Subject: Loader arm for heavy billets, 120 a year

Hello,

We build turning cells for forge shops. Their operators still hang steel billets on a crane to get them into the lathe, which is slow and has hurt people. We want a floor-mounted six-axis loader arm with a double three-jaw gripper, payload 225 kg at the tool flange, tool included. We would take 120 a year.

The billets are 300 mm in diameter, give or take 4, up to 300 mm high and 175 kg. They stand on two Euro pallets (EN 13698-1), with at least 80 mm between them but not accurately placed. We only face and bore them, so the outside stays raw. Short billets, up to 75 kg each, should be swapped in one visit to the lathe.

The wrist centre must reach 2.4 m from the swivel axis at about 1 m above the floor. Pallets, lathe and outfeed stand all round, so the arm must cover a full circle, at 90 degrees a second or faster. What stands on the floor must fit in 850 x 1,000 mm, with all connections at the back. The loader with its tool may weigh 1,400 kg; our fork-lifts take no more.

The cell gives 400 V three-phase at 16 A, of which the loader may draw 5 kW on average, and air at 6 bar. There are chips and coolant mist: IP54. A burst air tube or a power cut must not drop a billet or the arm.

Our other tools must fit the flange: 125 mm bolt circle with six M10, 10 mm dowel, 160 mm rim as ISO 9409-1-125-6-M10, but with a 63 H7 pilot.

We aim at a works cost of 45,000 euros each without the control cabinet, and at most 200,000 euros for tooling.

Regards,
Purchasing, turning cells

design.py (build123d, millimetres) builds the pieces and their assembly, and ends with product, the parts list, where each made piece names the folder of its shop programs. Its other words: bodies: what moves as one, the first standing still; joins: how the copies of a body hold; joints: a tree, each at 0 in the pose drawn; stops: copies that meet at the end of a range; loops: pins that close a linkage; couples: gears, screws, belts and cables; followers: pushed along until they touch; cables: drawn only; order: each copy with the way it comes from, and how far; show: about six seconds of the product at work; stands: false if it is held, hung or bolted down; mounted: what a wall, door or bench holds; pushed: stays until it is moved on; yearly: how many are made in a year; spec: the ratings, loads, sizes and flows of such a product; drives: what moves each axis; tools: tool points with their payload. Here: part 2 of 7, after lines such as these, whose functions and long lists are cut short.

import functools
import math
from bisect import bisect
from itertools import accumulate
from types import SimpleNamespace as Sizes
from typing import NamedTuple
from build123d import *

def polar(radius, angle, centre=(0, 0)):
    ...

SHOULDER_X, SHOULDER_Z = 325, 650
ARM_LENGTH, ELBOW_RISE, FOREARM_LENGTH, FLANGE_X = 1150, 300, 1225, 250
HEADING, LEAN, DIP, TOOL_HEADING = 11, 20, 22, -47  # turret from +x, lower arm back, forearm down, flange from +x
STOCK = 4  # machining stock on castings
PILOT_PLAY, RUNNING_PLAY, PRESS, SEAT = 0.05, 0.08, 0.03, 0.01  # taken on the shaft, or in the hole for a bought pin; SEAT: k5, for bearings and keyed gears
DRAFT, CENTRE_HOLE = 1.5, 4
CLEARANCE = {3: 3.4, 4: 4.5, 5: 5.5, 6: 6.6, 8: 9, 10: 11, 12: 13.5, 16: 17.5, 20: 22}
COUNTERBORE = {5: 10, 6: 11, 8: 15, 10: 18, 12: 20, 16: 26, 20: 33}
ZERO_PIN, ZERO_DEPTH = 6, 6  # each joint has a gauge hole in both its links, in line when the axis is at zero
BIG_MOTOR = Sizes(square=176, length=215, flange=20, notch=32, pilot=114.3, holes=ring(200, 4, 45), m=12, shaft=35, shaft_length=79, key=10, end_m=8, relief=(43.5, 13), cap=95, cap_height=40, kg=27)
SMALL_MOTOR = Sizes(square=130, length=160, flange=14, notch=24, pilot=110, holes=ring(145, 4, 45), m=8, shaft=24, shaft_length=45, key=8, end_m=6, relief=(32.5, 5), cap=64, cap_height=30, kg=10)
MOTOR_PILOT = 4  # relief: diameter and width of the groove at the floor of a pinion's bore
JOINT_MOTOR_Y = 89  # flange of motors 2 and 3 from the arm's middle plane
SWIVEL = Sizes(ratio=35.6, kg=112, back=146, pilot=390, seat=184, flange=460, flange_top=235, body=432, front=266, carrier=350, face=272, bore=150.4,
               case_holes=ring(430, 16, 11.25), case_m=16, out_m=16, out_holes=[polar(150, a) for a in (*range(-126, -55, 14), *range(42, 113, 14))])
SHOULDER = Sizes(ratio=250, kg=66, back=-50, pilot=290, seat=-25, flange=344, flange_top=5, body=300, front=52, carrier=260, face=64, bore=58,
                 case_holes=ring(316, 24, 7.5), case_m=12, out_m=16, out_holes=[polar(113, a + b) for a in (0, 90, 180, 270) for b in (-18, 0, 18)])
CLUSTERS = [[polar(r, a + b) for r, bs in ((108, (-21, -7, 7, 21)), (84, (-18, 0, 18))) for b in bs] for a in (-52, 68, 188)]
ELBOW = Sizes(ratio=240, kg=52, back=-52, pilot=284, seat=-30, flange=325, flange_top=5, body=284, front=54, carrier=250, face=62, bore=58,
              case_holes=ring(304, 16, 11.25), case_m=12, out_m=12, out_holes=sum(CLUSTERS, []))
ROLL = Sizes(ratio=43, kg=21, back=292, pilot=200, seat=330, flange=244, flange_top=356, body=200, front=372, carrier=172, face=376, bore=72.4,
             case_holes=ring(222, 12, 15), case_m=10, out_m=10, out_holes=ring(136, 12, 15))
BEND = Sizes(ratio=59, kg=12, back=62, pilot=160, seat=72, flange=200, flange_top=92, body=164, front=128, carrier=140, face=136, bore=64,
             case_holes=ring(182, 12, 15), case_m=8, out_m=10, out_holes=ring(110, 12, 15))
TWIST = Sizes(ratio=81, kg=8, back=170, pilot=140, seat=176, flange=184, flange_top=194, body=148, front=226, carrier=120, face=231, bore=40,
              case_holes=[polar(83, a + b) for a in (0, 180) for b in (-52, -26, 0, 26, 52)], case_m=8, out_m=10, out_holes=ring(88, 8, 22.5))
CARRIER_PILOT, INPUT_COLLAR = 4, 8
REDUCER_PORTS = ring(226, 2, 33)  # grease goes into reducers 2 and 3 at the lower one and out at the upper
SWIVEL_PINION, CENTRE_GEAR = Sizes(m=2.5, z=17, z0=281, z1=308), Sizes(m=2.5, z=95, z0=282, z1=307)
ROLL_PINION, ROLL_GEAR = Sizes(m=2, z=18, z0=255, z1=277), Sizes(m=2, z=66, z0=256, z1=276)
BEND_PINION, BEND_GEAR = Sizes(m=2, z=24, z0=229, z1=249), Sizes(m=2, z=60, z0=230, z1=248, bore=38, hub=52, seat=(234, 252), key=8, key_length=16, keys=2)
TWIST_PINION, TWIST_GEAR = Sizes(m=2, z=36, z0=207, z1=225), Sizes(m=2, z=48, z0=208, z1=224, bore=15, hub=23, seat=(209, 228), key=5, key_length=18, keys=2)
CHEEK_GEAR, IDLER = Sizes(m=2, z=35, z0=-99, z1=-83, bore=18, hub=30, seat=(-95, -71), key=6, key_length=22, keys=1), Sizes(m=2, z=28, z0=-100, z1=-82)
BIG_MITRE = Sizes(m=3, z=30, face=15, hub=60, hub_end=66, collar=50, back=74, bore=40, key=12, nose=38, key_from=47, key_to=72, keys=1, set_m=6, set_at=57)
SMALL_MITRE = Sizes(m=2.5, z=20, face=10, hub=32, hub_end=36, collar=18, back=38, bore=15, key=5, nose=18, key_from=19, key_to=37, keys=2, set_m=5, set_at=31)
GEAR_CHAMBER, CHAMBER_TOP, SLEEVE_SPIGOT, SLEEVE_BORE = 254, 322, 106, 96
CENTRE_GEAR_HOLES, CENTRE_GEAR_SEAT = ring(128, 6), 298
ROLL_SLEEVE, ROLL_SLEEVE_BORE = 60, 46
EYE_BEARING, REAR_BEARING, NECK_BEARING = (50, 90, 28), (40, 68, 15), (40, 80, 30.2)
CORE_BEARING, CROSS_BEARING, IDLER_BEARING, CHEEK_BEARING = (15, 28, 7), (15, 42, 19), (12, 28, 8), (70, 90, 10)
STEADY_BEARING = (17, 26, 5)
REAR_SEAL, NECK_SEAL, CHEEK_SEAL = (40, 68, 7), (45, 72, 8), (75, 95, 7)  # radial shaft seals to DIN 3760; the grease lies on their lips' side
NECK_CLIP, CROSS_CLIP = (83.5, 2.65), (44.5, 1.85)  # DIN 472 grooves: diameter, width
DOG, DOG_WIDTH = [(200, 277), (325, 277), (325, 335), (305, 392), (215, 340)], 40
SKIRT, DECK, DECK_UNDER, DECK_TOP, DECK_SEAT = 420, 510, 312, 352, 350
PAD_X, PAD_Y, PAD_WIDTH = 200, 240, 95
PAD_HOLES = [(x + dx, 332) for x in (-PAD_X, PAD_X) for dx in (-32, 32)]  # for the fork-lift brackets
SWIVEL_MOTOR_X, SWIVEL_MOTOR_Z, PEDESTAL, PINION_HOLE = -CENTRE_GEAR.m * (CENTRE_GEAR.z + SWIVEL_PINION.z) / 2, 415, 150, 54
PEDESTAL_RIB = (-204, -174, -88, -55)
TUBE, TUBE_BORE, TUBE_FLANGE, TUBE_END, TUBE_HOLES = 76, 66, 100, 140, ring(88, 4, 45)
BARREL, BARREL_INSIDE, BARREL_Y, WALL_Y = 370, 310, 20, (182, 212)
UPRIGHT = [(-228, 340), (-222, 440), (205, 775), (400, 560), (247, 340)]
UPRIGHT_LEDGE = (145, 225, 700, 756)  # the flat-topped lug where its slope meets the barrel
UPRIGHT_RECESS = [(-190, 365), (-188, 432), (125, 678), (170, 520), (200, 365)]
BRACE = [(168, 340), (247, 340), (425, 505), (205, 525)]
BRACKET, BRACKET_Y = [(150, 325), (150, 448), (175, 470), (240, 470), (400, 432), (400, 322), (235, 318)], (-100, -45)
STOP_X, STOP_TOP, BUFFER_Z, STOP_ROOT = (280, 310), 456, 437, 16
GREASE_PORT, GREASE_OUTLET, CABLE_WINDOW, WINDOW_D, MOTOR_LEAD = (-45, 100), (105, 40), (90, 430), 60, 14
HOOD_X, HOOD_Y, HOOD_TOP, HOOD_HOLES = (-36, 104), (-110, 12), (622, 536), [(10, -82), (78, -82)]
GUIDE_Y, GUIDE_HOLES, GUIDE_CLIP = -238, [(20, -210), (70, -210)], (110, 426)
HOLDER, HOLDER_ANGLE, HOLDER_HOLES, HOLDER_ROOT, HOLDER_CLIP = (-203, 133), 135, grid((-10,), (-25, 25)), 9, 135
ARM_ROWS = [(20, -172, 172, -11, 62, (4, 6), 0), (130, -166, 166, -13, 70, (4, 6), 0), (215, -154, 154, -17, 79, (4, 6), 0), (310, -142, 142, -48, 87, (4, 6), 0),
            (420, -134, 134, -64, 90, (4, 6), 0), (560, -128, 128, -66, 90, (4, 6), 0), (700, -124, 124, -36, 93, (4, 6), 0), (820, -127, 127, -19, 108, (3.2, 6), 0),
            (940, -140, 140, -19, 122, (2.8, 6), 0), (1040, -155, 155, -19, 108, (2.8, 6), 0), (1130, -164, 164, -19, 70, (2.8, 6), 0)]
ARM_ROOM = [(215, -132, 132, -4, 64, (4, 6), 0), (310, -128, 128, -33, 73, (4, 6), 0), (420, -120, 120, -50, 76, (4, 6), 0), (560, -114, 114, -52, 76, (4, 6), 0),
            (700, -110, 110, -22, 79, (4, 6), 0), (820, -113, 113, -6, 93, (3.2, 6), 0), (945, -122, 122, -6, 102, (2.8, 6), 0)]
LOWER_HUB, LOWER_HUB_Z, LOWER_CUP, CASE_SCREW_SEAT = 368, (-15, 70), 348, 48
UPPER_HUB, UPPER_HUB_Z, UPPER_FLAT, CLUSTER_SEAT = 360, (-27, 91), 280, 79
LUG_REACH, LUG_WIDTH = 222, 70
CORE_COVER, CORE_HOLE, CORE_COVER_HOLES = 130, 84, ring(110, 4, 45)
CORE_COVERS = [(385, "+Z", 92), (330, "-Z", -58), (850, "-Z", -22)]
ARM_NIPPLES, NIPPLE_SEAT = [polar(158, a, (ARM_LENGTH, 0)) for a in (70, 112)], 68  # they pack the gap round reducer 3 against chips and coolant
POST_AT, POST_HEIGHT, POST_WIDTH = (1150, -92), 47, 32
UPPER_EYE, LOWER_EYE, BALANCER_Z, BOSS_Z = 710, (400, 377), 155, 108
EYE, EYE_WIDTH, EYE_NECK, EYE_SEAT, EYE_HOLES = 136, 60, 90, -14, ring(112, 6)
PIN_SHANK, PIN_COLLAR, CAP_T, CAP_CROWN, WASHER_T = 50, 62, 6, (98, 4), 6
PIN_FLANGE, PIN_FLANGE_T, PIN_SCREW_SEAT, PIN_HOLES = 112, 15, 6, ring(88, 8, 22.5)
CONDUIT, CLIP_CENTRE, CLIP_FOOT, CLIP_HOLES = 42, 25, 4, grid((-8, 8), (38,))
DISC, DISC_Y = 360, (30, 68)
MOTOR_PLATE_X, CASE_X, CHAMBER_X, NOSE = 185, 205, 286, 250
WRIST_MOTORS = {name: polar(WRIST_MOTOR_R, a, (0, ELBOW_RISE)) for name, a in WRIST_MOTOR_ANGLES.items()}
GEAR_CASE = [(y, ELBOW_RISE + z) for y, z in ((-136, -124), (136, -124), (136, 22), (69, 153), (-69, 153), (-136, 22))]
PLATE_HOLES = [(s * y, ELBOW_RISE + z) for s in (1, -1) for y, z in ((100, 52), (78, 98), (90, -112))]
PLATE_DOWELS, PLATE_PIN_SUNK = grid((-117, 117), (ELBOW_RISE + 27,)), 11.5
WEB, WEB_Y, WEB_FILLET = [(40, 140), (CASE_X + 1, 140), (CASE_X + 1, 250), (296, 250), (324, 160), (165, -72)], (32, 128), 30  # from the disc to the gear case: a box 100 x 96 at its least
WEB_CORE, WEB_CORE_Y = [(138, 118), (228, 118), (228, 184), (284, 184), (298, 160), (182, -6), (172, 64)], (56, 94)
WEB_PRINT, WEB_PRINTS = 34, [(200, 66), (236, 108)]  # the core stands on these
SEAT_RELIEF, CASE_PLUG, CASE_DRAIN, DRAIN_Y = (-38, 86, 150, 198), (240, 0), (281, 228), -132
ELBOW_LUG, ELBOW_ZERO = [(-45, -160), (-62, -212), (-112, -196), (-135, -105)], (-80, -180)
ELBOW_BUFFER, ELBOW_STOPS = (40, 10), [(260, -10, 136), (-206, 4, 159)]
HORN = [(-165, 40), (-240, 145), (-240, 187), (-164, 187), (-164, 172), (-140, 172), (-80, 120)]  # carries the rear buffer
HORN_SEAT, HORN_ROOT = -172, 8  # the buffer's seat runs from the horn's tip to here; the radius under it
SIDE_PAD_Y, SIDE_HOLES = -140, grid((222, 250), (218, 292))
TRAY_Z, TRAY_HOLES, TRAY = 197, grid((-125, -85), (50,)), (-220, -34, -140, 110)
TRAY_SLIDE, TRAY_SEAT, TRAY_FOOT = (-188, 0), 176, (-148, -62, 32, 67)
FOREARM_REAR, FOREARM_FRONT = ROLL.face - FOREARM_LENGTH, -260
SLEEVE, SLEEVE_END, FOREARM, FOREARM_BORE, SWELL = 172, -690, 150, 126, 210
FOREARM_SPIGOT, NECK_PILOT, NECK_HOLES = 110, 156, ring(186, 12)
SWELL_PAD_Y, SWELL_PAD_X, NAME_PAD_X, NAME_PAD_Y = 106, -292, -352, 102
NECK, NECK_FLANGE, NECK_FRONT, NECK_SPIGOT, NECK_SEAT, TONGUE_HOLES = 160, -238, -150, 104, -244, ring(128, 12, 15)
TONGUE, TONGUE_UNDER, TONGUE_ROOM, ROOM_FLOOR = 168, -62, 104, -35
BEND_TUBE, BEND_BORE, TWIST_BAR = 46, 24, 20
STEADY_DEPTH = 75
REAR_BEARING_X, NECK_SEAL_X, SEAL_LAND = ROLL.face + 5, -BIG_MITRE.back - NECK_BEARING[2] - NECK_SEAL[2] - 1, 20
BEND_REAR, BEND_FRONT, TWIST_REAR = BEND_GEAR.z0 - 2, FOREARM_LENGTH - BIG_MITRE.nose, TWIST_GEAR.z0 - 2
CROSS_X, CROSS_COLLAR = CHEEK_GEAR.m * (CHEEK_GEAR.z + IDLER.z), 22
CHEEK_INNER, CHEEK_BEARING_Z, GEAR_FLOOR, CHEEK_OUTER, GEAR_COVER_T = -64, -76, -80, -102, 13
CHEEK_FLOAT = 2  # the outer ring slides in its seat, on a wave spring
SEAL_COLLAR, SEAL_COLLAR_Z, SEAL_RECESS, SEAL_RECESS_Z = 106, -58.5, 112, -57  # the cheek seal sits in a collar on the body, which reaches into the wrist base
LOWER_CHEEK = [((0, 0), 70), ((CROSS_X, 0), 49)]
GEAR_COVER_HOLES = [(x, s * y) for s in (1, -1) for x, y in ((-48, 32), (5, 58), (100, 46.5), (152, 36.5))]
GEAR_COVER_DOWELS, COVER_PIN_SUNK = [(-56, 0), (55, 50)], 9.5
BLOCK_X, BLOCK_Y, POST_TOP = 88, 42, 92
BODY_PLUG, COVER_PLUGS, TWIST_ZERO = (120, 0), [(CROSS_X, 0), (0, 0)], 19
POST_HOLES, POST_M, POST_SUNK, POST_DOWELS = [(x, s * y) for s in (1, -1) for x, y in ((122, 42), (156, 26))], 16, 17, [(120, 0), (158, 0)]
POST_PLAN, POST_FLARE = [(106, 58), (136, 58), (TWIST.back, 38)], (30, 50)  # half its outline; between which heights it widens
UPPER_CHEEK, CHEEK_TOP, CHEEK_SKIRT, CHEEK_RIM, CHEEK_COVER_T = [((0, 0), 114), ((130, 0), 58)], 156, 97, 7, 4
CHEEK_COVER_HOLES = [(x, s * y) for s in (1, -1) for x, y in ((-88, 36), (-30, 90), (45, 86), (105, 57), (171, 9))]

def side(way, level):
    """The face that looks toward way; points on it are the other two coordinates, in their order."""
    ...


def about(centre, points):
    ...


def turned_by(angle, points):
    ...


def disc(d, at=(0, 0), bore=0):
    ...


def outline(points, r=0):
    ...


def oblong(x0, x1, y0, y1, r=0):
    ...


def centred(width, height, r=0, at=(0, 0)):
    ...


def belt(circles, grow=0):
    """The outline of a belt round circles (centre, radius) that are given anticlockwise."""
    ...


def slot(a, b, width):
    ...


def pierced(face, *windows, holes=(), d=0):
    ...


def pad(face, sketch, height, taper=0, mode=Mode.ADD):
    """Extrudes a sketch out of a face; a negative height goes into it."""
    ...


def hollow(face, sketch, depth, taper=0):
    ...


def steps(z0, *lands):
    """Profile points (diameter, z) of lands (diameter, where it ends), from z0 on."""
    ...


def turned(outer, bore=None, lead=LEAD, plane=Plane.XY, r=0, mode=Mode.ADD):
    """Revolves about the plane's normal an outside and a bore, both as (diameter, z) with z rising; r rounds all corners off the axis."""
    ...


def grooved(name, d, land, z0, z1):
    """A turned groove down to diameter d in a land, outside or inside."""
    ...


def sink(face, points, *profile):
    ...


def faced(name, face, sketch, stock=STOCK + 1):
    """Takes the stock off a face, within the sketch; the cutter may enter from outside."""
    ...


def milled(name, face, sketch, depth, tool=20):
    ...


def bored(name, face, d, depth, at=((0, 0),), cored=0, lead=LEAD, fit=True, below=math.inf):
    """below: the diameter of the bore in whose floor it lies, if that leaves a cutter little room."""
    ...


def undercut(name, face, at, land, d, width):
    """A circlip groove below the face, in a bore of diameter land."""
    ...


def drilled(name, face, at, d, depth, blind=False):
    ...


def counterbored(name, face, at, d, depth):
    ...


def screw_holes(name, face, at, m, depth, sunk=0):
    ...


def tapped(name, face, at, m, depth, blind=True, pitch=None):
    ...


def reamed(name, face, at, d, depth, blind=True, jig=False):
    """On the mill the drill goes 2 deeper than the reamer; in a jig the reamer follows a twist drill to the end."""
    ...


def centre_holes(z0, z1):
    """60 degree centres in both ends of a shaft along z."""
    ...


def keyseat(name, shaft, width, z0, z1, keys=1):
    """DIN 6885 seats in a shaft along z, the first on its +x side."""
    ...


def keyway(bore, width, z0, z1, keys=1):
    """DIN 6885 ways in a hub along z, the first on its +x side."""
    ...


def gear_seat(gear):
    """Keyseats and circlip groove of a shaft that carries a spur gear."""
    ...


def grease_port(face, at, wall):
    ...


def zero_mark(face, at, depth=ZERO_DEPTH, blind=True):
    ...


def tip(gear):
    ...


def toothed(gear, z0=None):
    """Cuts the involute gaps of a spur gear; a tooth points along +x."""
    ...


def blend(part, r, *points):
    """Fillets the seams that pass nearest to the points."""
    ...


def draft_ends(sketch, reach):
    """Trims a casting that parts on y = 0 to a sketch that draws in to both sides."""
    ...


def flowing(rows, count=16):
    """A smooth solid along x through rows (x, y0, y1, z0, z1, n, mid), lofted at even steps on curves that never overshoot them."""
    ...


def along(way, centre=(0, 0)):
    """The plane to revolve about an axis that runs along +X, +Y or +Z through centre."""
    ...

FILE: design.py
@functools.cache
def turret_casting():
    shoulder, motor = (SHOULDER_X, SHOULDER_Z), (SWIVEL_MOTOR_X, 0)
    with BuildPart() as turret:
        turned([(SKIRT - 2, SWIVEL.face - STOCK), (SKIRT, DECK_UNDER), (DECK, DECK_UNDER), (DECK, DECK_TOP)], lead=0, r=5)
        for x in (-PAD_X, PAD_X):
            pad(side("+Z", DECK_UNDER), centred(PAD_WIDTH, 2 * (PAD_Y + STOCK), 3, (x, 0)), DECK_TOP - DECK_UNDER)
        pad(side("+Z", DECK_TOP), disc(PEDESTAL, motor), SWIVEL_MOTOR_Z - DECK_TOP)
        pad(side("+Z", SWIVEL_MOTOR_Z - 22), centred(BIG_MOTOR.square, BIG_MOTOR.square, 14, motor), 22 + STOCK)
        with BuildPart() as upright:
            pad(side("+Y", WALL_Y[0]), outline(UPRIGHT, 12), WALL_Y[1] - WALL_Y[0])
            fillet(upright.edges().filter_by(Axis.Y, reverse=True), 8)
            hollow(side("-Y", WALL_Y[0]), outline(UPRIGHT_RECESS, 16), 10, 30)
            hollow(side("-Y", WALL_Y[0]), disc(WINDOW_D, CABLE_WINDOW), WALL_Y[1] - WALL_Y[0])
        pad(side("+Y", WALL_Y[0] + 2), oblong(*UPRIGHT_LEDGE, 4), WALL_Y[1] - WALL_Y[0] - 4)
        turned([(BARREL, BARREL_Y), (BARREL, WALL_Y[0] - 45), (BARREL + 22, WALL_Y[0] - 2), (BARREL + 16, WALL_Y[1] + 3)], lead=0, r=7, plane=along("+Y", shoulder))
        pad(side("+Y", BARREL_Y + 6), outline(BRACE, 10), 28)
        pad(side("+Y", BARREL_Y + 30), outline([(212, 340), (243, 340), (385, 490), (350, 490)]), WALL_Y[0] - BARREL_Y - 20)
        with BuildPart() as bracket:  # carries the balancer's lower pin
            pad(side("+Y", BRACKET_Y[0]), outline(BRACKET, 10), BRACKET_Y[1] - BRACKET_Y[0])
            fillet(bracket.edges().filter_by(Axis.Y, reverse=True), 6)
        pad(side("-Y", BRACKET_Y[1] + 3), disc(118, LOWER_EYE), BOSS_Z + STOCK + BRACKET_Y[1] + 3)
        pad(side("+Y", BRACKET_Y[1] - 10), outline([(235, 336), (STOP_X[1], 385), (STOP_X[1], STOP_TOP), (STOP_X[0], STOP_TOP), (STOP_X[0], 400), (215, 345)], 4), 90)  # shoulder stop
        pad(side("+Y", -DOG_WIDTH / 2), outline(DOG, 5), DOG_WIDTH)
        blend(turret, 8, *[(SWIVEL_MOTOR_X - PEDESTAL / 2, 0, z) for z in (DECK_TOP, SWIVEL_MOTOR_Z - 22)])
        blend(turret, 8, *[(0, y, DECK_TOP) for y in WALL_Y])
        blend(turret, 8, (0, WALL_Y[0] + 10, UPRIGHT_RECESS[0][1] + 6))
        for y, r in ((BARREL_Y + 6, 5), (BARREL_Y + 34, 8)):
            x, z = polar(BARREL / 2, -110, shoulder)
            blend(turret, r, (x, y, z))
        blend(turret, 6, (LOWER_EYE[0] - 59, BRACKET_Y[0], LOWER_EYE[1]))
        blend(turret, 6, (BRACKET[0][0], sum(BRACKET_Y) / 2, DECK_TOP))
        blend(turret, 12, (BRACE[0][0], BARREL_Y + 20, DECK_TOP))
        with BuildPart() as root:  # the shoulder stop ties the balancer's bracket to the brace, and flares into it
            brace = side("-Y", BARREL_Y + 6)
            pad(brace, centred(BARREL, BARREL, at=(STOP_X[0], BUFFER_Z)), -STOP_ROOT)
            pad(brace, oblong(*STOP_X, 385, STOP_TOP, 4), 2 * STOP_ROOT)
            blend(root, STOP_ROOT, (STOP_X[0], BARREL_Y + 6, BUFFER_Z))
            pad(brace.sunk(STOP_ROOT), outline(BRACE, 10), 3 * STOP_ROOT, mode=Mode.INTERSECT)
        pad(side("+Z", DECK_TOP - 2), oblong(*PEDESTAL_RIB, 5), SWIVEL_MOTOR_Z - DECK_TOP - 16)
        # Cored rooms
        turned(steps(0, (BARREL_INSIDE, SHOULDER.face - CARRIER_PILOT - STOCK), (90, JOINT_MOTOR_Y + STOCK), (BARREL_INSIDE, WALL_Y[1] + 20)), lead=0, r=3,
               plane=along("+Y", shoulder), mode=Mode.SUBTRACT)
        turned(steps(250, (GEAR_CHAMBER - 2 * STOCK, CHAMBER_TOP - STOCK), (TUBE - 2 * STOCK, DECK_TOP + 10)), lead=0, r=4, mode=Mode.SUBTRACT)
        turned(steps(250, (SKIRT - 26, DECK_UNDER)), steps(250, (SWIVEL.carrier + 10, DECK_UNDER)), lead=0, r=6, mode=Mode.SUBTRACT)
        turned(steps(DECK_TOP - 12, (100, SWIVEL_MOTOR_Z + 20)), lead=0, r=8, plane=along("+Z", motor), mode=Mode.SUBTRACT)
    return turret.part


def make_turret():
    shoulder, motor = (SHOULDER_X, SHOULDER_Z), (SWIVEL_MOTOR_X, 0)
    with BuildPart() as turret:
        add(turret_casting())
        under = side("-Z", SWIVEL.face)
        faced("carrier seat", under, disc(SKIRT + 10, bore=GEAR_CHAMBER - 20))
        bored("gear chamber", under, GEAR_CHAMBER, CHAMBER_TOP - SWIVEL.face, cored=GEAR_CHAMBER - 2 * STOCK, lead=1)
        faced("chamber ceiling", side("-Z", CHAMBER_TOP), disc(GEAR_CHAMBER - 4, bore=40))
        bored("pinion hole", under, PINION_HOLE, DECK_TOP - SWIVEL.face - 10, [motor], lead=0, fit=False)
        bored("cable tube seat", side("-Z", CHAMBER_TOP), TUBE, DECK_TOP - CHAMBER_TOP + 1, cored=TUBE - 2 * STOCK)
        drilled("carrier screws", under, SWIVEL.out_holes, CLEARANCE[SWIVEL.out_m], DECK_TOP - SWIVEL.face)
        deck, seat, skin = side("+Z", DECK_TOP), side("+Z", DECK_SEAT), DECK_TOP - DECK_SEAT
        counterbored("carrier screw seats", deck, SWIVEL.out_holes, COUNTERBORE[SWIVEL.out_m], skin)
        milled("cable tube flange", deck, disc(TUBE_FLANGE + 2), skin)
        bored("O-ring lead-in", seat, TUBE, 2, cored=TUBE, lead=1.5, fit=False)
        tapped("cable tube screws", seat, TUBE_HOLES, 5, 12)
        milled("hood seat", deck, oblong(HOOD_X[0] + 8, HOOD_X[1] + 8, HOOD_Y[0] - 8, HOOD_Y[0] + 50, 10), skin)
        milled("guide seat", deck, oblong(-14, 104, GUIDE_Y - 20, GUIDE_Y + 52, 10), skin)
        milled("holder seat", deck, Pos(HOLDER) * Rot(Z=HOLDER_ANGLE) * oblong(-28, 22, -39, 39, 10.5), skin)
        tapped("bracket screws", seat, HOOD_HOLES + GUIDE_HOLES + about(HOLDER, turned_by(HOLDER_ANGLE, HOLDER_HOLES)), 8, 16)
        tapped("grease inlet", deck, [GREASE_PORT], 10, DECK_TOP - CHAMBER_TOP, blind=False)
        grease_port(deck, GREASE_OUTLET, DECK_TOP - CHAMBER_TOP)
        top = side("+Z", SWIVEL_MOTOR_Z)
        faced("motor 1 seat", top, centred(BIG_MOTOR.square + 4, BIG_MOTOR.square + 4, at=motor))
        bored("motor 1 pilot", top, BIG_MOTOR.pilot, MOTOR_PILOT + 2, [motor], cored=100)
        tapped("motor 1 screws", top, about(motor, BIG_MOTOR.holes), BIG_MOTOR.m, 22, blind=False)
        near, far = side("-Y", SHOULDER.face - CARRIER_PILOT), side("+Y", JOINT_MOTOR_Y)
        milled("reducer 2 seat", near.sunk(-STOCK - 1), disc(BARREL_INSIDE - 6, shoulder), STOCK + 1)
        bored("reducer 2 pilot", near, SHOULDER.carrier, CARRIER_PILOT, [shoulder], cored=80)
        faced("balancer boss", side("-Y", -BOSS_Z), disc(124, LOWER_EYE))
        bored("balancer pin", side("-Y", -BOSS_Z), PIN_SHANK, BOSS_Z + BRACKET_Y[1] + 4, [LOWER_EYE], lead=1)
        tapped("balancer pin screws", side("-Y", -BOSS_Z), about(LOWER_EYE, PIN_HOLES), 8, 16)
        milled("motor 2 seat", far.sunk(-STOCK - 1), disc(272, shoulder), STOCK + 1)
        bored("motor 2 pilot", far, BIG_MOTOR.pilot, MOTOR_PILOT + 2, [shoulder], cored=90)
        drilled("reducer 2 screws", far, about(shoulder, SHOULDER.out_holes), CLEARANCE[SHOULDER.out_m], JOINT_MOTOR_Y - SHOULDER.face)
        tapped("motor 2 screws", far, about(shoulder, BIG_MOTOR.holes), BIG_MOTOR.m, JOINT_MOTOR_Y - SHOULDER.face, blind=False)
        for port in about(shoulder, REDUCER_PORTS):
            grease_port(far, port, JOINT_MOTOR_Y - SHOULDER.face)
        for face in (side("-Y", -PAD_Y), side("+Y", PAD_Y)):
            for x in (-PAD_X, PAD_X):
                faced("fork-lift pad", face, centred(PAD_WIDTH + 4, 44, at=(x, PAD_HOLES[0][1])))
            tapped("fork-lift screws", face, PAD_HOLES, 16, 26)
        tapped("shoulder buffers", side("+X", STOP_X[1]), [(-15, BUFFER_Z)], 8, STOP_X[1] - STOP_X[0], blind=False)
        zero_mark(side("+Y", DECK / 2), (0, PAD_HOLES[0][1]))
        zero_mark(side("+X", SHOULDER_X + BARREL / 2), (BARREL_Y + 25, SHOULDER_Z))
    return turret.part


@functools.cache
def arm_outside():
    top = along("+Z", (ARM_LENGTH, 0))
    with BuildPart() as arm:
        add(flowing(ARM_ROWS))
        turned([(UPPER_FLAT - 30, UPPER_HUB_Z[1] - 6), (UPPER_FLAT + 150, UPPER_HUB_Z[1] + 46)], lead=0, plane=top, mode=Mode.SUBTRACT)
        low, high = LOWER_HUB_Z
        turned([(LOWER_HUB - 1, low), (LOWER_HUB, 0), (LOWER_HUB - 3, high - 24), (LOWER_HUB - 18, high - 8), (LOWER_HUB - 56, high)], lead=0)
        low, high = UPPER_HUB_Z
        turned([(UPPER_HUB - 2, low), (UPPER_HUB, 0), (UPPER_HUB - 3, high - 33), (UPPER_HUB - 26, high - 14), (UPPER_FLAT, high + STOCK)], lead=0, plane=top)
        for height in (38, -10):  # stop lugs
            pad(side("+Z", 0), centred(LUG_WIDTH, 2 * LUG_REACH, 8), height, 2 * DRAFT)
        turned([(190, 70), (150, 94), (128, BOSS_Z + STOCK)], lead=0, plane=along("+Z", (UPPER_EYE, 0)))
        turned([(34, BOSS_Z - 40), (42, BOSS_Z + STOCK + 1)], lead=0, plane=along("+Z", (UPPER_EYE, 0)), mode=Mode.SUBTRACT)
        blend(arm, 16, *[(*polar(72, a, (UPPER_EYE, 0)), 98) for a in (-35, 35, 180)])
        for x, way, level in CORE_COVERS:
            pad(side(way, level).sunk(40), disc(CORE_COVER + 39, (x, 0)), 40 + STOCK, 20)
            blend(arm, 10, (x - CORE_COVER / 2 - 15, 0, level - math.copysign(20 if level == CORE_COVERS[1][2] else 4, level)))
    return arm.part


@functools.cache
def arm_cores():
    """The room in the arm with its three prints, and the cups of the two hubs."""
    with BuildPart() as room:
        add(flowing(ARM_ROOM, 12))
        turned([(40, -80), (40, 30), (88, 50), (112, 78), (114, 120)], lead=0, plane=along("+Z", (UPPER_EYE, 0)), mode=Mode.SUBTRACT)
        for x, way, level in CORE_COVERS:
            pad(side(way, level).sunk(40), disc(CORE_HOLE + 4, (x, 0)), 80, DRAFT)
    with BuildPart() as lower:
        turned([(LOWER_CUP - 12, -55), (LOWER_CUP - 8, LOWER_HUB_Z[0]), *steps(LOWER_HUB_Z[0] + 1, (LOWER_CUP - 8, -SHOULDER.seat - STOCK), (SHOULDER.pilot - 2 * STOCK, 3 - SHOULDER.back))], lead=0)
    with BuildPart() as upper:
        turned([(ELBOW.flange + 7, -65), (ELBOW.flange + 11, UPPER_HUB_Z[0]), (ELBOW.flange + 10, 24), (ELBOW.body + 14, 30), (ELBOW.body + 12, ELBOW.face - CARRIER_PILOT - STOCK)],
               lead=0, plane=along("+Z", (ARM_LENGTH, 0)))
    return room.part, lower.part, upper.part


def post_holes():
    return about(POST_AT, turned_by(-LEAN, CLIP_HOLES))


def make_lower_arm():
    elbow = (ARM_LENGTH, 0)
    with BuildPart() as arm:
        add(arm_outside())
        add(arm_cores(), mode=Mode.SUBTRACT)
        rim, seat = side("-Z", LOWER_HUB_Z[0] - STOCK), side("-Z", -SHOULDER.seat)
        bored("reducer 2 flange", rim, LOWER_CUP, STOCK - SHOULDER.seat - LOWER_HUB_Z[0], cored=SHOULDER.pilot - 20, lead=0, fit=False)
        bored("reducer 2 pilot", seat, SHOULDER.pilot, SHOULDER.seat - SHOULDER.back + 1, cored=SHOULDER.pilot - 2 * STOCK, lead=1)
        inner = side("-Z", ELBOW.face - CARRIER_PILOT)
        milled("reducer 3 seat", inner.sunk(-STOCK - 1), disc(ELBOW.body + 6, elbow), STOCK + 1)
        bored("reducer 3 pilot", inner, ELBOW.carrier, CARRIER_PILOT, [elbow])
        outer = side("+Z", LOWER_HUB_Z[1] + 6)
        screw_holes("reducer 2 screws", outer, SHOULDER.case_holes, SHOULDER.case_m, LOWER_HUB_Z[1] + 6 + SHOULDER.seat, sunk=LOWER_HUB_Z[1] + 6 - CASE_SCREW_SEAT)
        flat = side("+Z", UPPER_HUB_Z[1])
        faced("elbow flat", flat, disc(UPPER_FLAT + 22, elbow), 10)
        for cluster in CLUSTERS:
            milled("screw cluster", flat, belt([(p, 13) for p in about(elbow, [*cluster[:4], cluster[6], cluster[4]])]), UPPER_HUB_Z[1] - CLUSTER_SEAT)
        drilled("reducer 3 screws", side("+Z", CLUSTER_SEAT), about(elbow, ELBOW.out_holes), CLEARANCE[ELBOW.out_m], CLUSTER_SEAT - ELBOW.face)
        tapped("clamp post screws", flat, post_holes(), 6, 14)
        counterbored("grease nipple seats", side("+Z", 104), ARM_NIPPLES, 20, 104 - NIPPLE_SEAT)
        tapped("grease nipples", side("+Z", NIPPLE_SEAT), ARM_NIPPLES, 10, NIPPLE_SEAT - 22, blind=False)
        boss = side("+Z", BOSS_Z)
        faced("balancer boss", boss, disc(146, (UPPER_EYE, 0)))
        bored("balancer pin", boss, PIN_SHANK, PIN_SHANK + 3, [(UPPER_EYE, 0)], lead=1)
        tapped("balancer pin screws", boss, about((UPPER_EYE, 0), PIN_HOLES), 8, 16)
        zero_mark(side("-Y", -LUG_REACH), (0, 12))
        zero_mark(side("-Z", ARM_ROWS[-1][3] - 1), (ARM_LENGTH + ELBOW_ZERO[1], -ELBOW_ZERO[0]), ZERO_DEPTH + 1)
        for x, way, level in CORE_COVERS:
            milled("core cover seat", side(way, level).sunk(-STOCK - 6), disc(CORE_COVER + 16, (x, 0)), STOCK + 6)
            tapped("core cover screws", side(way, level), about((x, 0), CORE_COVER_HOLES), 5, 8)
    return arm.part


def gear_room():
    """Room for the three wrist pinions and their gears."""
    return belt([(WRIST_MOTORS[name], 42) for name in ("bend", "roll", "twist")])


@functools.cache
def elbow_casting():
    axis = (0, ELBOW_RISE)
    with BuildPart() as elbow:
        turned([(DISC, DISC_Y[0] - STOCK), (DISC, DISC_Y[1]), (270, JOINT_MOTOR_Y - 4), (256, JOINT_MOTOR_Y + STOCK)], lead=0, r=3, plane=along("+Y"))
        with BuildPart() as web:
            pad(side("+Y", WEB_Y[0]), outline(WEB, WEB_FILLET), WEB_Y[1] - WEB_Y[0])
            fillet(web.edges().filter_by(Axis.Y, reverse=True), 8)
            turned([(280, JOINT_MOTOR_Y - 5), (440, WEB_Y[1] + 2)], lead=0, plane=along("+Y"), mode=Mode.SUBTRACT)  # it thins toward motor 3
        pad(side("+Y", DISC_Y[0] + 4), outline(ELBOW_LUG, 6), 30)  # holds the zero gauge
        x, y, z = ELBOW_STOPS[0]
        pad(side("+Y", y - 24), oblong(x - 26, x + 26, z, GEAR_CASE[0][1] + 20, 5), WEB_Y[0] + 36 - y)  # the front buffer's seat
        x, y, z = ELBOW_STOPS[1]
        with BuildPart() as horn:
            pad(side("+Y", WEB_Y[0]), centred(DISC, DISC, at=(x, z)), 35)
            pad(side("+Y", y - 24), oblong(x - 60, HORN_SEAT, z, z + 40, 5), WEB_Y[0] + 36 - y)
            blend(horn, HORN_ROOT, (x, WEB_Y[0], z))
            pad(side("+Y", y - 24), outline(HORN, 5), WEB_Y[1], mode=Mode.INTERSECT)
        pad(side("+Y", DISC_Y[0] + 2), outline([(-160, 60), (TRAY_FOOT[0], TRAY_SEAT + STOCK), (TRAY_FOOT[1], TRAY_SEAT + STOCK), (-50, 150)], 3), 35)  # carries the box
        pad(side("+X", CASE_X - STOCK), outline(GEAR_CASE, 22), 65)
        rim = outline(GEAR_CASE, 22).outer_wire()
        spokes = [math.degrees(math.atan2(v.Y - ELBOW_RISE, v.X)) for v in (e.position_at(0) for e in rim.order_edges())]
        nose = Wire([Edge.make_three_point_arc(*[polar(NOSE / 2, a + ((b - a + 180) % 360 - 180) * k / 2, axis) for k in range(3)]) for a, b in zip(spokes, spokes[1:] + spokes[:1])])
        add(Solid.make_loft([side("+X", CASE_X - STOCK + 65).plane * rim, side("+X", ROLL.seat - 22).plane * nose], ruled=True))
        pad(side("+X", ROLL.seat - 22), Face(nose), 22 + STOCK)
        pad(side("-Y", SIDE_PAD_Y + 12), oblong(CASE_X + 2, 264, 202, 308, 8), 12 + STOCK)
        pad(side("-Y", DRAIN_Y + 32), disc(30, CASE_DRAIN), 32, 2 * DRAFT)
        hollow(side("-X", CASE_X - STOCK), oblong(SEAT_RELIEF[0] - 2, SEAT_RELIEF[1] + 2, 170, SEAT_RELIEF[3] + 2, 3), STOCK + 1)  # where the disc shades the seat from the cutter
        with BuildPart(mode=Mode.SUBTRACT) as core:
            pad(side("+Y", WEB_CORE_Y[0]), outline(WEB_CORE, 6), WEB_CORE_Y[1] - WEB_CORE_Y[0])
            fillet(core.edges().filter_by(Axis.Y, reverse=True), 5)
        sink(side("-Y", WEB_Y[0]), WEB_PRINTS, (WEB_PRINT, 0), (WEB_PRINT, WEB_Y[0] - WEB_CORE_Y[0] - 1))
        pad(side("+X", CASE_X - 20), gear_room(), CHAMBER_X - CASE_X + 20, mode=Mode.SUBTRACT)
        turned([(150, CASE_X - 20), (150, CHAMBER_X - 30), (ROLL.pilot - 2 * STOCK, CHAMBER_X - 6), (ROLL.pilot - 2 * STOCK, ROLL.seat + 20)], lead=0, plane=along("+X", axis), mode=Mode.SUBTRACT)
        turned(steps(0, (ELBOW.pilot - 2 * STOCK, 2 - ELBOW.back - STOCK), (80, 120)), lead=0, r=3, plane=along("+Y"), mode=Mode.SUBTRACT)
    return elbow.part


def make_elbow_housing():
    axis = (0, ELBOW_RISE)
    with BuildPart() as elbow:
        add(elbow_casting())
        near, far = side("-Y", DISC_Y[0]), side("+Y", JOINT_MOTOR_Y)
        faced("reducer 3 seat", near, disc(DISC + 4, bore=ELBOW.pilot - 20))
        bored("reducer 3 pilot", near, ELBOW.pilot, 2 - ELBOW.back - DISC_Y[0], cored=70, lead=1)
        tapped("reducer 3 screws", near, ELBOW.case_holes, ELBOW.case_m, 25)
        pad_face = side("-Y", SIDE_PAD_Y)
        faced("carrier pad", pad_face, oblong(CASE_X - 2, 268, 198, 312), STOCK + 1)
        tapped("carrier screws", pad_face, SIDE_HOLES, 8, 14)
        faced("motor 3 seat", far, disc(276))
        bored("motor 3 pilot", far, BIG_MOTOR.pilot, MOTOR_PILOT + 2, cored=80)
        tapped("motor 3 screws", far, BIG_MOTOR.holes, BIG_MOTOR.m, 24)
        for port in REDUCER_PORTS:
            grease_port(far, port, JOINT_MOTOR_Y + ELBOW.back - 2)
        rear, front = side("-X", CASE_X), side("+X", ROLL.seat)
        y0, y1, z0, z1 = SEAT_RELIEF
        faced("motor plate seat", rear, pierced(oblong(-146, 146, 166, 463, 10), oblong(y0, y1, z0, z1 + 8)))
        milled("motor plate seat, lower land", rear.sunk(-STOCK - 1), oblong(y0 - 12, y1 + 12, z1 + 1, z1 + 13, 5.5), STOCK + 1, tool=10)  # a slim holder passes the horn
        tapped("motor plate screws", rear, PLATE_HOLES, 8, 18)
        reamed("motor plate dowels", rear, PLATE_DOWELS, 8, 12, jig=True)
        faced("reducer 4 seat", front, disc(NOSE + 4, axis, ROLL.pilot - 20))
        bored("reducer 4 pilot", front, ROLL.pilot, ROLL.seat - CHAMBER_X, [axis], cored=ROLL.pilot - 2 * STOCK, lead=1)
        tapped("reducer 4 screws", front, about(axis, ROLL.case_holes), ROLL.case_m, 22)
        milled("box seat", side("+Y", DISC_Y[1]), oblong(TRAY_FOOT[0] - 14, TRAY_FOOT[1] + 14, TRAY_SEAT, TRAY_SEAT + 24, 10), DISC_Y[1] - DISC_Y[0])
        tapped("box screws", side("+Z", TRAY_SEAT), TRAY_HOLES, 8, 18)
        grease_port(side("+Z", GEAR_CASE[3][1]), CASE_PLUG, 28)
        grease_port(side("-Y", DRAIN_Y), CASE_DRAIN, 36)
        for x, y, z in ELBOW_STOPS:
            tapped("buffer", side("-Z", z), [(x, y)], 10, 14)
        zero_mark(side("+Y", DISC_Y[0] + 34), ELBOW_ZERO, 30, blind=False)
        zero_mark(side("+Y", NOSE / 2), (ROLL.seat - 10, ELBOW_RISE))
    return elbow.part


@functools.cache
def forearm_outside():
    rear, front = FOREARM_REAR - CARRIER_PILOT - STOCK, FOREARM_FRONT + STOCK
    with BuildPart() as forearm:
        turned([(SLEEVE, rear - 9), (SLEEVE, SLEEVE_END), (FOREARM + 2, SLEEVE_END + 12), (FOREARM, -372), (SWELL, -326), (SWELL, front + 9)], lead=0, r=5, plane=along("+X"))
        draft_ends(oblong(rear - 1, front + 1, -SWELL, SWELL), SWELL)
        for way in ("+Y", "-Y"):
            pad(side(way, 0).sunk(-80), centred(56, 96, 8, (SWELL_PAD_X, 0)), SWELL_PAD_Y + STOCK - 80, 4 * DRAFT)
        blend(forearm, 5, *[(SWELL_PAD_X, s * 94, 47) for s in (1, -1)])
        pad(side("-Y", -66), centred(46, 84, 8, (NAME_PAD_X, 0)), NAME_PAD_Y - 66, 4 * DRAFT)
    return forearm.part


@functools.cache
def forearm_core():
    with BuildPart() as core:
        turned([(10, FOREARM_REAR - 72), (60, FOREARM_REAR - 70), (60, FOREARM_REAR + 30), (SLEEVE - 26, FOREARM_REAR + 56), (SLEEVE - 26, SLEEVE_END - 12), (FOREARM_BORE, SLEEVE_END + 10),
                (FOREARM_BORE, -365), (NECK_PILOT - 2 * STOCK, -335), (NECK_PILOT - 2 * STOCK, FOREARM_FRONT + 66), (10, FOREARM_FRONT + 70)], lead=0, plane=along("+X"))
    return core.part


def make_forearm():
    with BuildPart() as forearm:
        add(forearm_outside())
        add(forearm_core(), mode=Mode.SUBTRACT)
        end, front = side("-X", FOREARM_REAR - CARRIER_PILOT), side("+X", FOREARM_FRONT)
        faced("spigot end", end, disc(SLEEVE + 6), STOCK + 2)
        milled("reducer 4 seat", end, disc(SLEEVE + 24, bore=FOREARM_SPIGOT - PILOT_PLAY), CARRIER_PILOT)
        bored("rear bearing and seal", end, REAR_BEARING[1], REAR_BEARING_X + REAR_BEARING[2] - ROLL.face + CARRIER_PILOT, cored=60)
        tapped("reducer 4 screws", end.sunk(CARRIER_PILOT), ROLL.out_holes, ROLL.out_m, 24)
        faced("neck seat", front, disc(SWELL + 4, bore=NECK_PILOT - 20), STOCK + 2)
        bored("neck pilot", front, NECK_PILOT, 8, cored=NECK_PILOT - 2 * STOCK)
        tapped("neck screws", front, NECK_HOLES, 10, 21)
        for face in (side("+Y", SWELL_PAD_Y), side("-Y", -SWELL_PAD_Y)):
            faced("hose clip pad", face, centred(70, 104, at=(SWELL_PAD_X, 0)))
            tapped("hose clip screws", face, about((SWELL_PAD_X, -10), CLIP_HOLES), 6, 10)
        zero_mark(side("-Z", -SLEEVE / 2), (FOREARM_REAR + 14, 0))
    return forearm.part


@functools.cache
def wrist_base_outside():
    top, boss, rear = BEND.seat + STOCK, CHEEK_BEARING_Z - STOCK, NECK_FRONT - STOCK
    with BuildPart() as tongue:
        turned([(CHEEK_BEARING[0] + 10, boss - 9), (CHEEK_BEARING[0] + 14, boss + 6), (TONGUE, TONGUE_UNDER - 2), (TONGUE, 42), (BEND.flange, 54), (BEND.flange, top + 9)], lead=0, r=3)
        turned([(NECK, rear - 9), (NECK, -134), (116, -104), (114, -45), (10, -42)], lead=0, r=3, plane=along("+X"))
        blend(tongue, 3, (-TONGUE / 2, 0, -57))
        draft_ends(outline([(rear - 1, boss - 1), (NECK, boss - 1), (NECK, top + 1), (-110, top + 1), (-110, NECK), (rear - 1, NECK)]), NECK)
    return tongue.part

@functools.cache
def wrist_base_core():
    with BuildPart() as core:
        turned([(4, CHEEK_BEARING_Z - 36), *steps(CHEEK_BEARING_Z - 30, (28, ROOM_FLOOR + STOCK), (TONGUE_ROOM - 2 * STOCK, BEND.seat + 50)), (10, BEND.seat + 62)], lead=0)
        turned([(10, NECK_FRONT - 62), (NECK_SPIGOT - 6, NECK_FRONT - 50), (NECK_SPIGOT - 6, -31)], lead=0, plane=along("+X"))
    return core.part


def cross_bearing_seat(face, level, x):
    """Seat, circlip groove and shaft hole for a cross shaft, from the gear side."""
    bored("cross bearing", face, CROSS_BEARING[1], -SMALL_MITRE.back - level, [(x, 0)])
    bored("cross shaft hole", side("-Z", -SMALL_MITRE.back), 36, 6, [(x, 0)], lead=0, fit=False)
    undercut("circlip", side("-Z", -SMALL_MITRE.back - CROSS_BEARING[2] - CROSS_CLIP[1]), (x, 0), CROSS_BEARING[1], *CROSS_CLIP)


def make_wrist_base():
    with BuildPart() as tongue:
        add(wrist_base_outside())
        add(wrist_base_core(), mode=Mode.SUBTRACT)
        top, rear, boss = side("+Z", BEND.seat), side("-X", NECK_FRONT), side("-Z", CHEEK_BEARING_Z)
        faced("reducer 5 seat", top, disc(BEND.flange + 4, bore=80), STOCK + 2)
        bored("reducer 5 pilot", top, BEND.pilot, BEND.seat - BEND.back + 1, cored=TONGUE_ROOM - 2 * STOCK)
        bored("gear room", side("+Z", BEND.back - 1), TONGUE_ROOM, BEND.back - 1 - ROOM_FLOOR, cored=TONGUE_ROOM - 2 * STOCK, lead=0, fit=False)
        milled("gear room floor", side("+Z", ROOM_FLOOR + STOCK + 1), disc(TONGUE_ROOM - 4), STOCK + 1)
        tapped("reducer 5 screws", top, BEND.case_holes, BEND.case_m, 17)
        faced("neck seat", rear, disc(NECK + 4, bore=80), STOCK + 2)
        bored("neck pilot", rear, NECK_SPIGOT, 32, cored=NECK_SPIGOT - 6)
        tapped("neck screws", rear, TONGUE_HOLES, 10, 19)
        faced("journal end", boss, disc(CHEEK_BEARING[0] + 20), STOCK + 2)
        milled("cheek bearing journal", boss, disc(TONGUE + 10, bore=CHEEK_BEARING[0] + SEAT), CHEEK_BEARING[2])
        milled("underside", boss.sunk(CHEEK_BEARING[2]), disc(TONGUE + 10, bore=CHEEK_SEAL[0]), TONGUE_UNDER - CHEEK_BEARING_Z - CHEEK_BEARING[2])
        milled("seal recess", side("-Z", TONGUE_UNDER), disc(SEAL_RECESS, bore=CHEEK_SEAL[0]), SEAL_RECESS_Z - TONGUE_UNDER, tool=16)
        cross_bearing_seat(boss, CHEEK_BEARING_Z, 0)
        for face in (side("+Y", TONGUE / 2), side("-Y", -TONGUE / 2)):
            grease_port(face, (0, 0), (TONGUE - TONGUE_ROOM) / 2 + 1)
        zero_mark(side("+Y", BEND.flange / 2), (0, BEND.seat - 9))
    return tongue.part


@functools.cache
def wrist_body_casting():
    half = [(BLOCK_X, 22), (BLOCK_X + 14, BLOCK_Y), (TWIST.back - 4, BLOCK_Y)]  # narrowed where the neck passes
    with BuildPart() as wrist:
        pad(side("+Z", CHEEK_OUTER - STOCK), belt(LOWER_CHEEK), CHEEK_INNER - CHEEK_OUTER + STOCK)
        fillet(wrist.faces().sort_by(Axis.Z)[-1].edges(), 5)
        pad(side("+Z", CHEEK_INNER), disc(SEAL_COLLAR), SEAL_COLLAR_Z + STOCK - CHEEK_INNER, DRAFT)
        pad(side("+Z", CHEEK_INNER - 6), outline(half + [(x, -y) for x, y in half[::-1]], 9), 42 - CHEEK_INNER + 6)
        pad(side("+Z", POST_FLARE[0]), oblong(108, TWIST.back - 2, -BLOCK_Y + 2, BLOCK_Y - 2, 10), POST_FLARE[1] - POST_FLARE[0] + 2)
        post, (foot, shoulder) = outline(POST_PLAN + [(x, -y) for x, y in POST_PLAN[::-1]], 16), POST_FLARE
        pad(side("+Z", shoulder), post, POST_TOP + STOCK - shoulder)
        pad(side("+Z", shoulder), post, foot - shoulder, 35)
        turned([(96, 136), (152, 161), (TWIST.flange, 164), (TWIST.flange, TWIST.seat + STOCK)], lead=0, plane=along("+X"))
        hollow(side("+X", TWIST.seat + 10), centred(52, 60, 10), TWIST.seat + 10 - 112)
        hollow(side("-Z", CHEEK_OUTER - 10), slot((0, 0), (CROSS_X, 0), 70), GEAR_FLOOR - CHEEK_OUTER + 10 - STOCK)
        hollow(side("-Z", CHEEK_OUTER), disc(28, (CROSS_X + 1, 0)), -CHEEK_OUTER)
        blend(wrist, 4, (BLOCK_X, 0, CHEEK_INNER))
    return wrist.part


def make_wrist_body():
    with BuildPart() as wrist:
        add(wrist_body_casting())
        outer, floor = side("-Z", CHEEK_OUTER), side("-Z", GEAR_FLOOR)
        faced("cover seat", outer, belt(LOWER_CHEEK, 3))
        milled("gear room", outer, slot((0, 0), (CROSS_X, 0), tip(CHEEK_GEAR) + 4), GEAR_FLOOR - CHEEK_OUTER)
        cross_bearing_seat(floor, GEAR_FLOOR, CROSS_X)
        bored("idler bearing", floor, IDLER_BEARING[1], IDLER_BEARING[2], [(CROSS_X / 2, 0)])
        bored("idler relief", floor.sunk(IDLER_BEARING[2]), 22, 1, [(CROSS_X / 2, 0)], lead=0, fit=False)
        tapped("cover screws", outer, GEAR_COVER_HOLES, 5, 12)
        reamed("cover dowels", outer, GEAR_COVER_DOWELS, 6, 10)
        collar, top = side("+Z", SEAL_COLLAR_Z), side("+Z", POST_TOP)
        milled("seal collar", collar.sunk(-STOCK - 0.5), disc(SEAL_COLLAR + 4), STOCK + 0.5)
        bored("cheek seal", collar, CHEEK_SEAL[1], CHEEK_SEAL[2])
        bored("cheek bearing", collar.sunk(CHEEK_SEAL[2]), CHEEK_BEARING[1], SEAL_COLLAR_Z - CHEEK_SEAL[2] - CHEEK_BEARING_Z + CHEEK_FLOAT, below=CHEEK_SEAL[1])
        bored("cross shaft hole", side("+Z", CHEEK_BEARING_Z - CHEEK_FLOAT), CHEEK_BEARING[0] + 7, 4, lead=0, fit=False)  # the press reaches the inner ring through it
        faced("cheek seat", top, oblong(POST_PLAN[0][0] - 2, TWIST.seat + STOCK + 2, -POST_PLAN[0][1] - 2, POST_PLAN[0][1] + 2))
        tapped("cheek screws", top, POST_HOLES, POST_M, 26)
        reamed("cheek dowels", top, POST_DOWELS, 10, 15)
        front = side("+X", TWIST.seat)
        faced("reducer 6 seat", front, disc(TWIST.flange + 4))
        bored("reducer 6 pilot", front, TWIST.pilot, TWIST.seat - TWIST.back + 1, cored=50)
        milled("mitre room", side("+X", TWIST.back - 1), oblong(-33, 33, ROOM_FLOOR, 36, 10.5), TWIST.back - 1 - 108)
        milled("mitre room's end", side("+X", 108), oblong(-23, 23, ROOM_FLOOR, 12, 8.5), 11, tool=16)
        tapped("reducer 6 screws", front, TWIST.case_holes, TWIST.case_m, 15, blind=False)
        for face in (side("+Y", BLOCK_Y), side("-Y", -BLOCK_Y)):
            grease_port(face, BODY_PLUG, 10)
        zero_mark(side("+Y", TWIST.flange / 2), (TWIST.seat - 6, TWIST_ZERO), ZERO_DEPTH + 2)
    return wrist.part


@functools.cache
def wrist_cheek_casting():
    top, height = side("+Z", CHEEK_TOP + CHEEK_COVER_T), CHEEK_TOP + CHEEK_COVER_T
    with BuildPart() as cheek:
        pad(top, belt(UPPER_CHEEK), BEND.face - 8 - height, DRAFT)
        pad(top, disc(2 * UPPER_CHEEK[0][1] - 1), CHEEK_SKIRT - height, DRAFT)
        leg = [(70, POST_PLAN[0][1] + 2), *[(x + 1, y + 2) for x, y in POST_PLAN[1:]]]
        pad(top, outline(leg + [(x, -y) for x, y in leg[::-1]], 14), POST_TOP - STOCK - height, DRAFT)
        hollow(side("-Z", POST_TOP - 10), disc(BEND.flange + 8), BEND.face - CARRIER_PILOT - 3 - POST_TOP + 10, 2)
    return cheek.part


def make_wrist_cheek():
    with BuildPart() as cheek:
        add(wrist_cheek_casting())
        leg, inner, top = side("-Z", POST_TOP), side("-Z", BEND.face - CARRIER_PILOT), side("+Z", CHEEK_TOP)
        faced("leg", leg, oblong(80, TWIST.back + 6, -POST_PLAN[0][1] - 3, POST_PLAN[0][1] + 3))
        reamed("leg dowels", leg, POST_DOWELS, 10, 16)
        milled("reducer 5 seat", inner.sunk(-STOCK), disc(BEND.body + 16), STOCK)
        bored("reducer 5 pilot", inner, BEND.carrier, CARRIER_PILOT)
        milled("cover seat", top.sunk(-CHEEK_COVER_T), belt(UPPER_CHEEK, -CHEEK_RIM), CHEEK_COVER_T)
        screw_holes("reducer 5 screws", top, BEND.out_holes, BEND.out_m, CHEEK_TOP - BEND.face, sunk=11)
        screw_holes("leg screws", top, POST_HOLES, POST_M, CHEEK_TOP - POST_TOP, sunk=POST_SUNK)
        tapped("cover screws", top, CHEEK_COVER_HOLES, 5, 10)
        zero_mark(side("+Y", UPPER_CHEEK[0][1]), (0, BEND.face + 6))
    return cheek.part


@functools.cache
def balancer_eye_casting():
    with BuildPart() as eye:
        sketch = belt([((0, 0), EYE / 2 + 1), *[((EYE_NECK + STOCK - 10, y), 10) for y in (-24, 24)]])
        for height in (EYE_WIDTH / 2 + STOCK, -EYE_WIDTH / 2):
            pad(side("+Z", 0), sketch, height, DRAFT)
        turned([(74, -EYE_WIDTH), (68, 0), (74, EYE_WIDTH)], lead=0, mode=Mode.SUBTRACT)
    return eye.part


def make_balancer_eye():
    top, neck = side("+Z", EYE_WIDTH / 2), side("+X", EYE_NECK)
    with BuildPart() as eye:
        add(balancer_eye_casting())
        faced("cap seat", top, oblong(-EYE / 2 - 4, EYE_NECK + 8, -EYE / 2 - 4, EYE / 2 + 4))
        bored("bearing", top, EYE_BEARING[1], EYE_WIDTH / 2 - EYE_SEAT, cored=68, lead=1)
        bored("pin room", side("+Z", EYE_SEAT), 80, EYE_WIDTH / 2 + EYE_SEAT + 0.5, cored=68, lead=0, fit=False)
        tapped("cap screws", top, EYE_HOLES, 6, 12)
        faced("gas spring seat", neck, centred(90, EYE_WIDTH + 4))
        tapped("gas spring", neck, [(0, 0)], 24, 27)
    return eye.part

# ================================================================ gears, shafts and other turned pieces
def blind_keyway(motor, start):
    """The way for a motor's key; it runs out into a groove at the bore's floor, where the tool sheds its chip."""
    d, width = motor.relief
    grooved("keyway relief", d, motor.shaft, motor.shaft_length - width, motor.shaft_length)
    keyway(motor.shaft, motor.key, start, motor.shaft_length - width + 2)


def motor_pinion(gear, motor, reach, hub, neck_from):
    """A pinion for a motor's shaft, z from the motor's flange."""
    (z0, z1), start, neck = reach, 14, gear.m * (gear.z - 2.5) - 2
    lands = [(hub, neck_from), (neck, z0)] if neck < hub else [(hub, z0)]
    sunk = motor.end_m + 1
    with BuildPart() as pinion:
        turned(steps(start, *lands, (tip(gear), z1)), steps(start, (motor.shaft, motor.shaft_length), (CLEARANCE[motor.end_m], z1 - sunk), (COUNTERBORE[motor.end_m], z1)))
        blind_keyway(motor, start)
        toothed(gear, z0)
    return pinion.part


def wrist_reach(pinion):
    return (pinion.z0 - MOTOR_PLATE_X, pinion.z1 - MOTOR_PLATE_X)


def make_swivel_pinion():
    return motor_pinion(SWIVEL_PINION, BIG_MOTOR, (SWIVEL_MOTOR_Z - SWIVEL_PINION.z1, SWIVEL_MOTOR_Z - SWIVEL_PINION.z0), 50, 87)


def make_roll_pinion():
    return motor_pinion(ROLL_PINION, SMALL_MOTOR, wrist_reach(ROLL_PINION), 38, 53)


def make_bend_pinion():
    return motor_pinion(BEND_PINION, SMALL_MOTOR, wrist_reach(BEND_PINION), 38, 0)


def make_twist_pinion():
    z0, z1 = wrist_reach(TWIST_PINION)
    with BuildPart() as pinion:
        turned(steps(14, (38, z0), (tip(TWIST_PINION), z1), (38, SMALL_MOTOR.shaft_length + 12)),
               steps(14, (SMALL_MOTOR.shaft, SMALL_MOTOR.shaft_length), (CLEARANCE[SMALL_MOTOR.end_m], SMALL_MOTOR.shaft_length + 5), (COUNTERBORE[SMALL_MOTOR.end_m], SMALL_MOTOR.shaft_length + 12)))
        blind_keyway(SMALL_MOTOR, 14)
        toothed(TWIST_PINION, z0)
    return pinion.part


def make_centre_gear():
    gear = CENTRE_GEAR
    with BuildPart() as wheel:
        turned(steps(gear.z0, (tip(gear), gear.z1)), steps(gear.z0, (SLEEVE_SPIGOT, CENTRE_GEAR_SEAT), (190, gear.z1)))
        screw_holes("sleeve screws", side("+Z", CENTRE_GEAR_SEAT), CENTRE_GEAR_HOLES, 8, CENTRE_GEAR_SEAT - gear.z0)
        toothed(gear)
    return wheel.part


def make_roll_gear():
    gear = ROLL_GEAR
    with BuildPart() as wheel:
        turned(steps(gear.z0, (tip(gear), gear.z1)), steps(gear.z0, (ROLL_SLEEVE, gear.z1)))
        keyway(ROLL_SLEEVE, 10, gear.z0, gear.z1)
        toothed(gear)
    return wheel.part


def keyed_gear(gear):
    """A spur gear with a hub on one side and a recess for a circlip on the other.."""
    start, end = gear.seat
    with BuildPart() as wheel:
        turned(steps(gear.z0, (tip(gear), gear.z1), (gear.hub, end)), steps(gear.z0, (gear.bore + 14, start), (gear.bore, end)))
        keyway(gear.bore, gear.key, start, end, gear.keys)
        toothed(gear)
    return wheel.part


def make_bend_gear():
    return keyed_gear(BEND_GEAR)


def make_twist_gear():
    return keyed_gear(TWIST_GEAR)


def make_cheek_gear():
    return keyed_gear(CHEEK_GEAR)


def make_idler():
    d, _, width = IDLER_BEARING
    with BuildPart() as idler:
        turned(steps(CHEEK_OUTER - width, (d + SEAT, CHEEK_OUTER), (d + 4, IDLER.z0), (tip(IDLER), IDLER.z1), (d + 4, GEAR_FLOOR), (d + SEAT, GEAR_FLOOR + width)))
        toothed(IDLER)
    return idler.part


def make_cross_shaft():
    collar = -SMALL_MITRE.back - CROSS_BEARING[2]
    with BuildPart() as shaft:
        turned(steps(CHEEK_GEAR.z0, (CHEEK_GEAR.bore + SEAT, CHEEK_GEAR.seat[1]), (CROSS_COLLAR, collar), (CROSS_BEARING[0] + SEAT, -SMALL_MITRE.nose)))
        gear_seat(CHEEK_GEAR)
        keyseat("mitre key", SMALL_MITRE.bore + SEAT, SMALL_MITRE.key, -SMALL_MITRE.key_to, -SMALL_MITRE.key_from, SMALL_MITRE.keys)
    return shaft.part


def make_bend_shaft():
    """The tubular shaft, z from the elbow's axis.."""
    mitre, core, steady = BIG_MITRE, CORE_BEARING, STEADY_BEARING
    shoulder = FOREARM_LENGTH - mitre.back - NECK_BEARING[2]
    lands = [(BEND_GEAR.bore + SEAT, BEND_GEAR.seat[1]), (REAR_BEARING[0] + SEAT, REAR_BEARING_X + REAR_BEARING[2]), (BEND_TUBE, shoulder - SEAL_LAND)]
    nose = [(NECK_SEAL[0], shoulder), (NECK_BEARING[0] + SEAT, BEND_FRONT)]
    bores = [(core[1], BEND_REAR + core[2]), (steady[1], BEND_REAR + STEADY_DEPTH + 1), (BEND_BORE, BEND_FRONT - STEADY_DEPTH - 1), (steady[1], BEND_FRONT - core[2]), (core[1], BEND_FRONT)]
    with BuildPart() as shaft:
        turned(steps(BEND_REAR, *lands, *nose), steps(BEND_REAR, *bores), lead=0.6)
        gear_seat(BEND_GEAR)
        keyseat("mitre key", mitre.bore + SEAT, mitre.key, FOREARM_LENGTH - mitre.key_to, FOREARM_LENGTH - mitre.key_from)
    return shaft.part


def make_twist_shaft():
    """The inner shaft, z from the elbow's axis.."""
    (d, _, width), journal, end = CORE_BEARING, STEADY_BEARING[0] + SEAT, FOREARM_LENGTH - SMALL_MITRE.nose
    with BuildPart() as shaft:
        turned(steps(TWIST_REAR, (d + SEAT, BEND_REAR + width), (journal, BEND_REAR + STEADY_DEPTH), (TWIST_BAR, BEND_FRONT - STEADY_DEPTH), (journal, BEND_FRONT - width), (d + SEAT, end)), lead=0.3)
        centre_holes(TWIST_REAR, end)
        gear_seat(TWIST_GEAR)
        keyseat("mitre key", d + SEAT, SMALL_MITRE.key, FOREARM_LENGTH - SMALL_MITRE.key_to, FOREARM_LENGTH - SMALL_MITRE.key_from, SMALL_MITRE.keys)
    return shaft.part
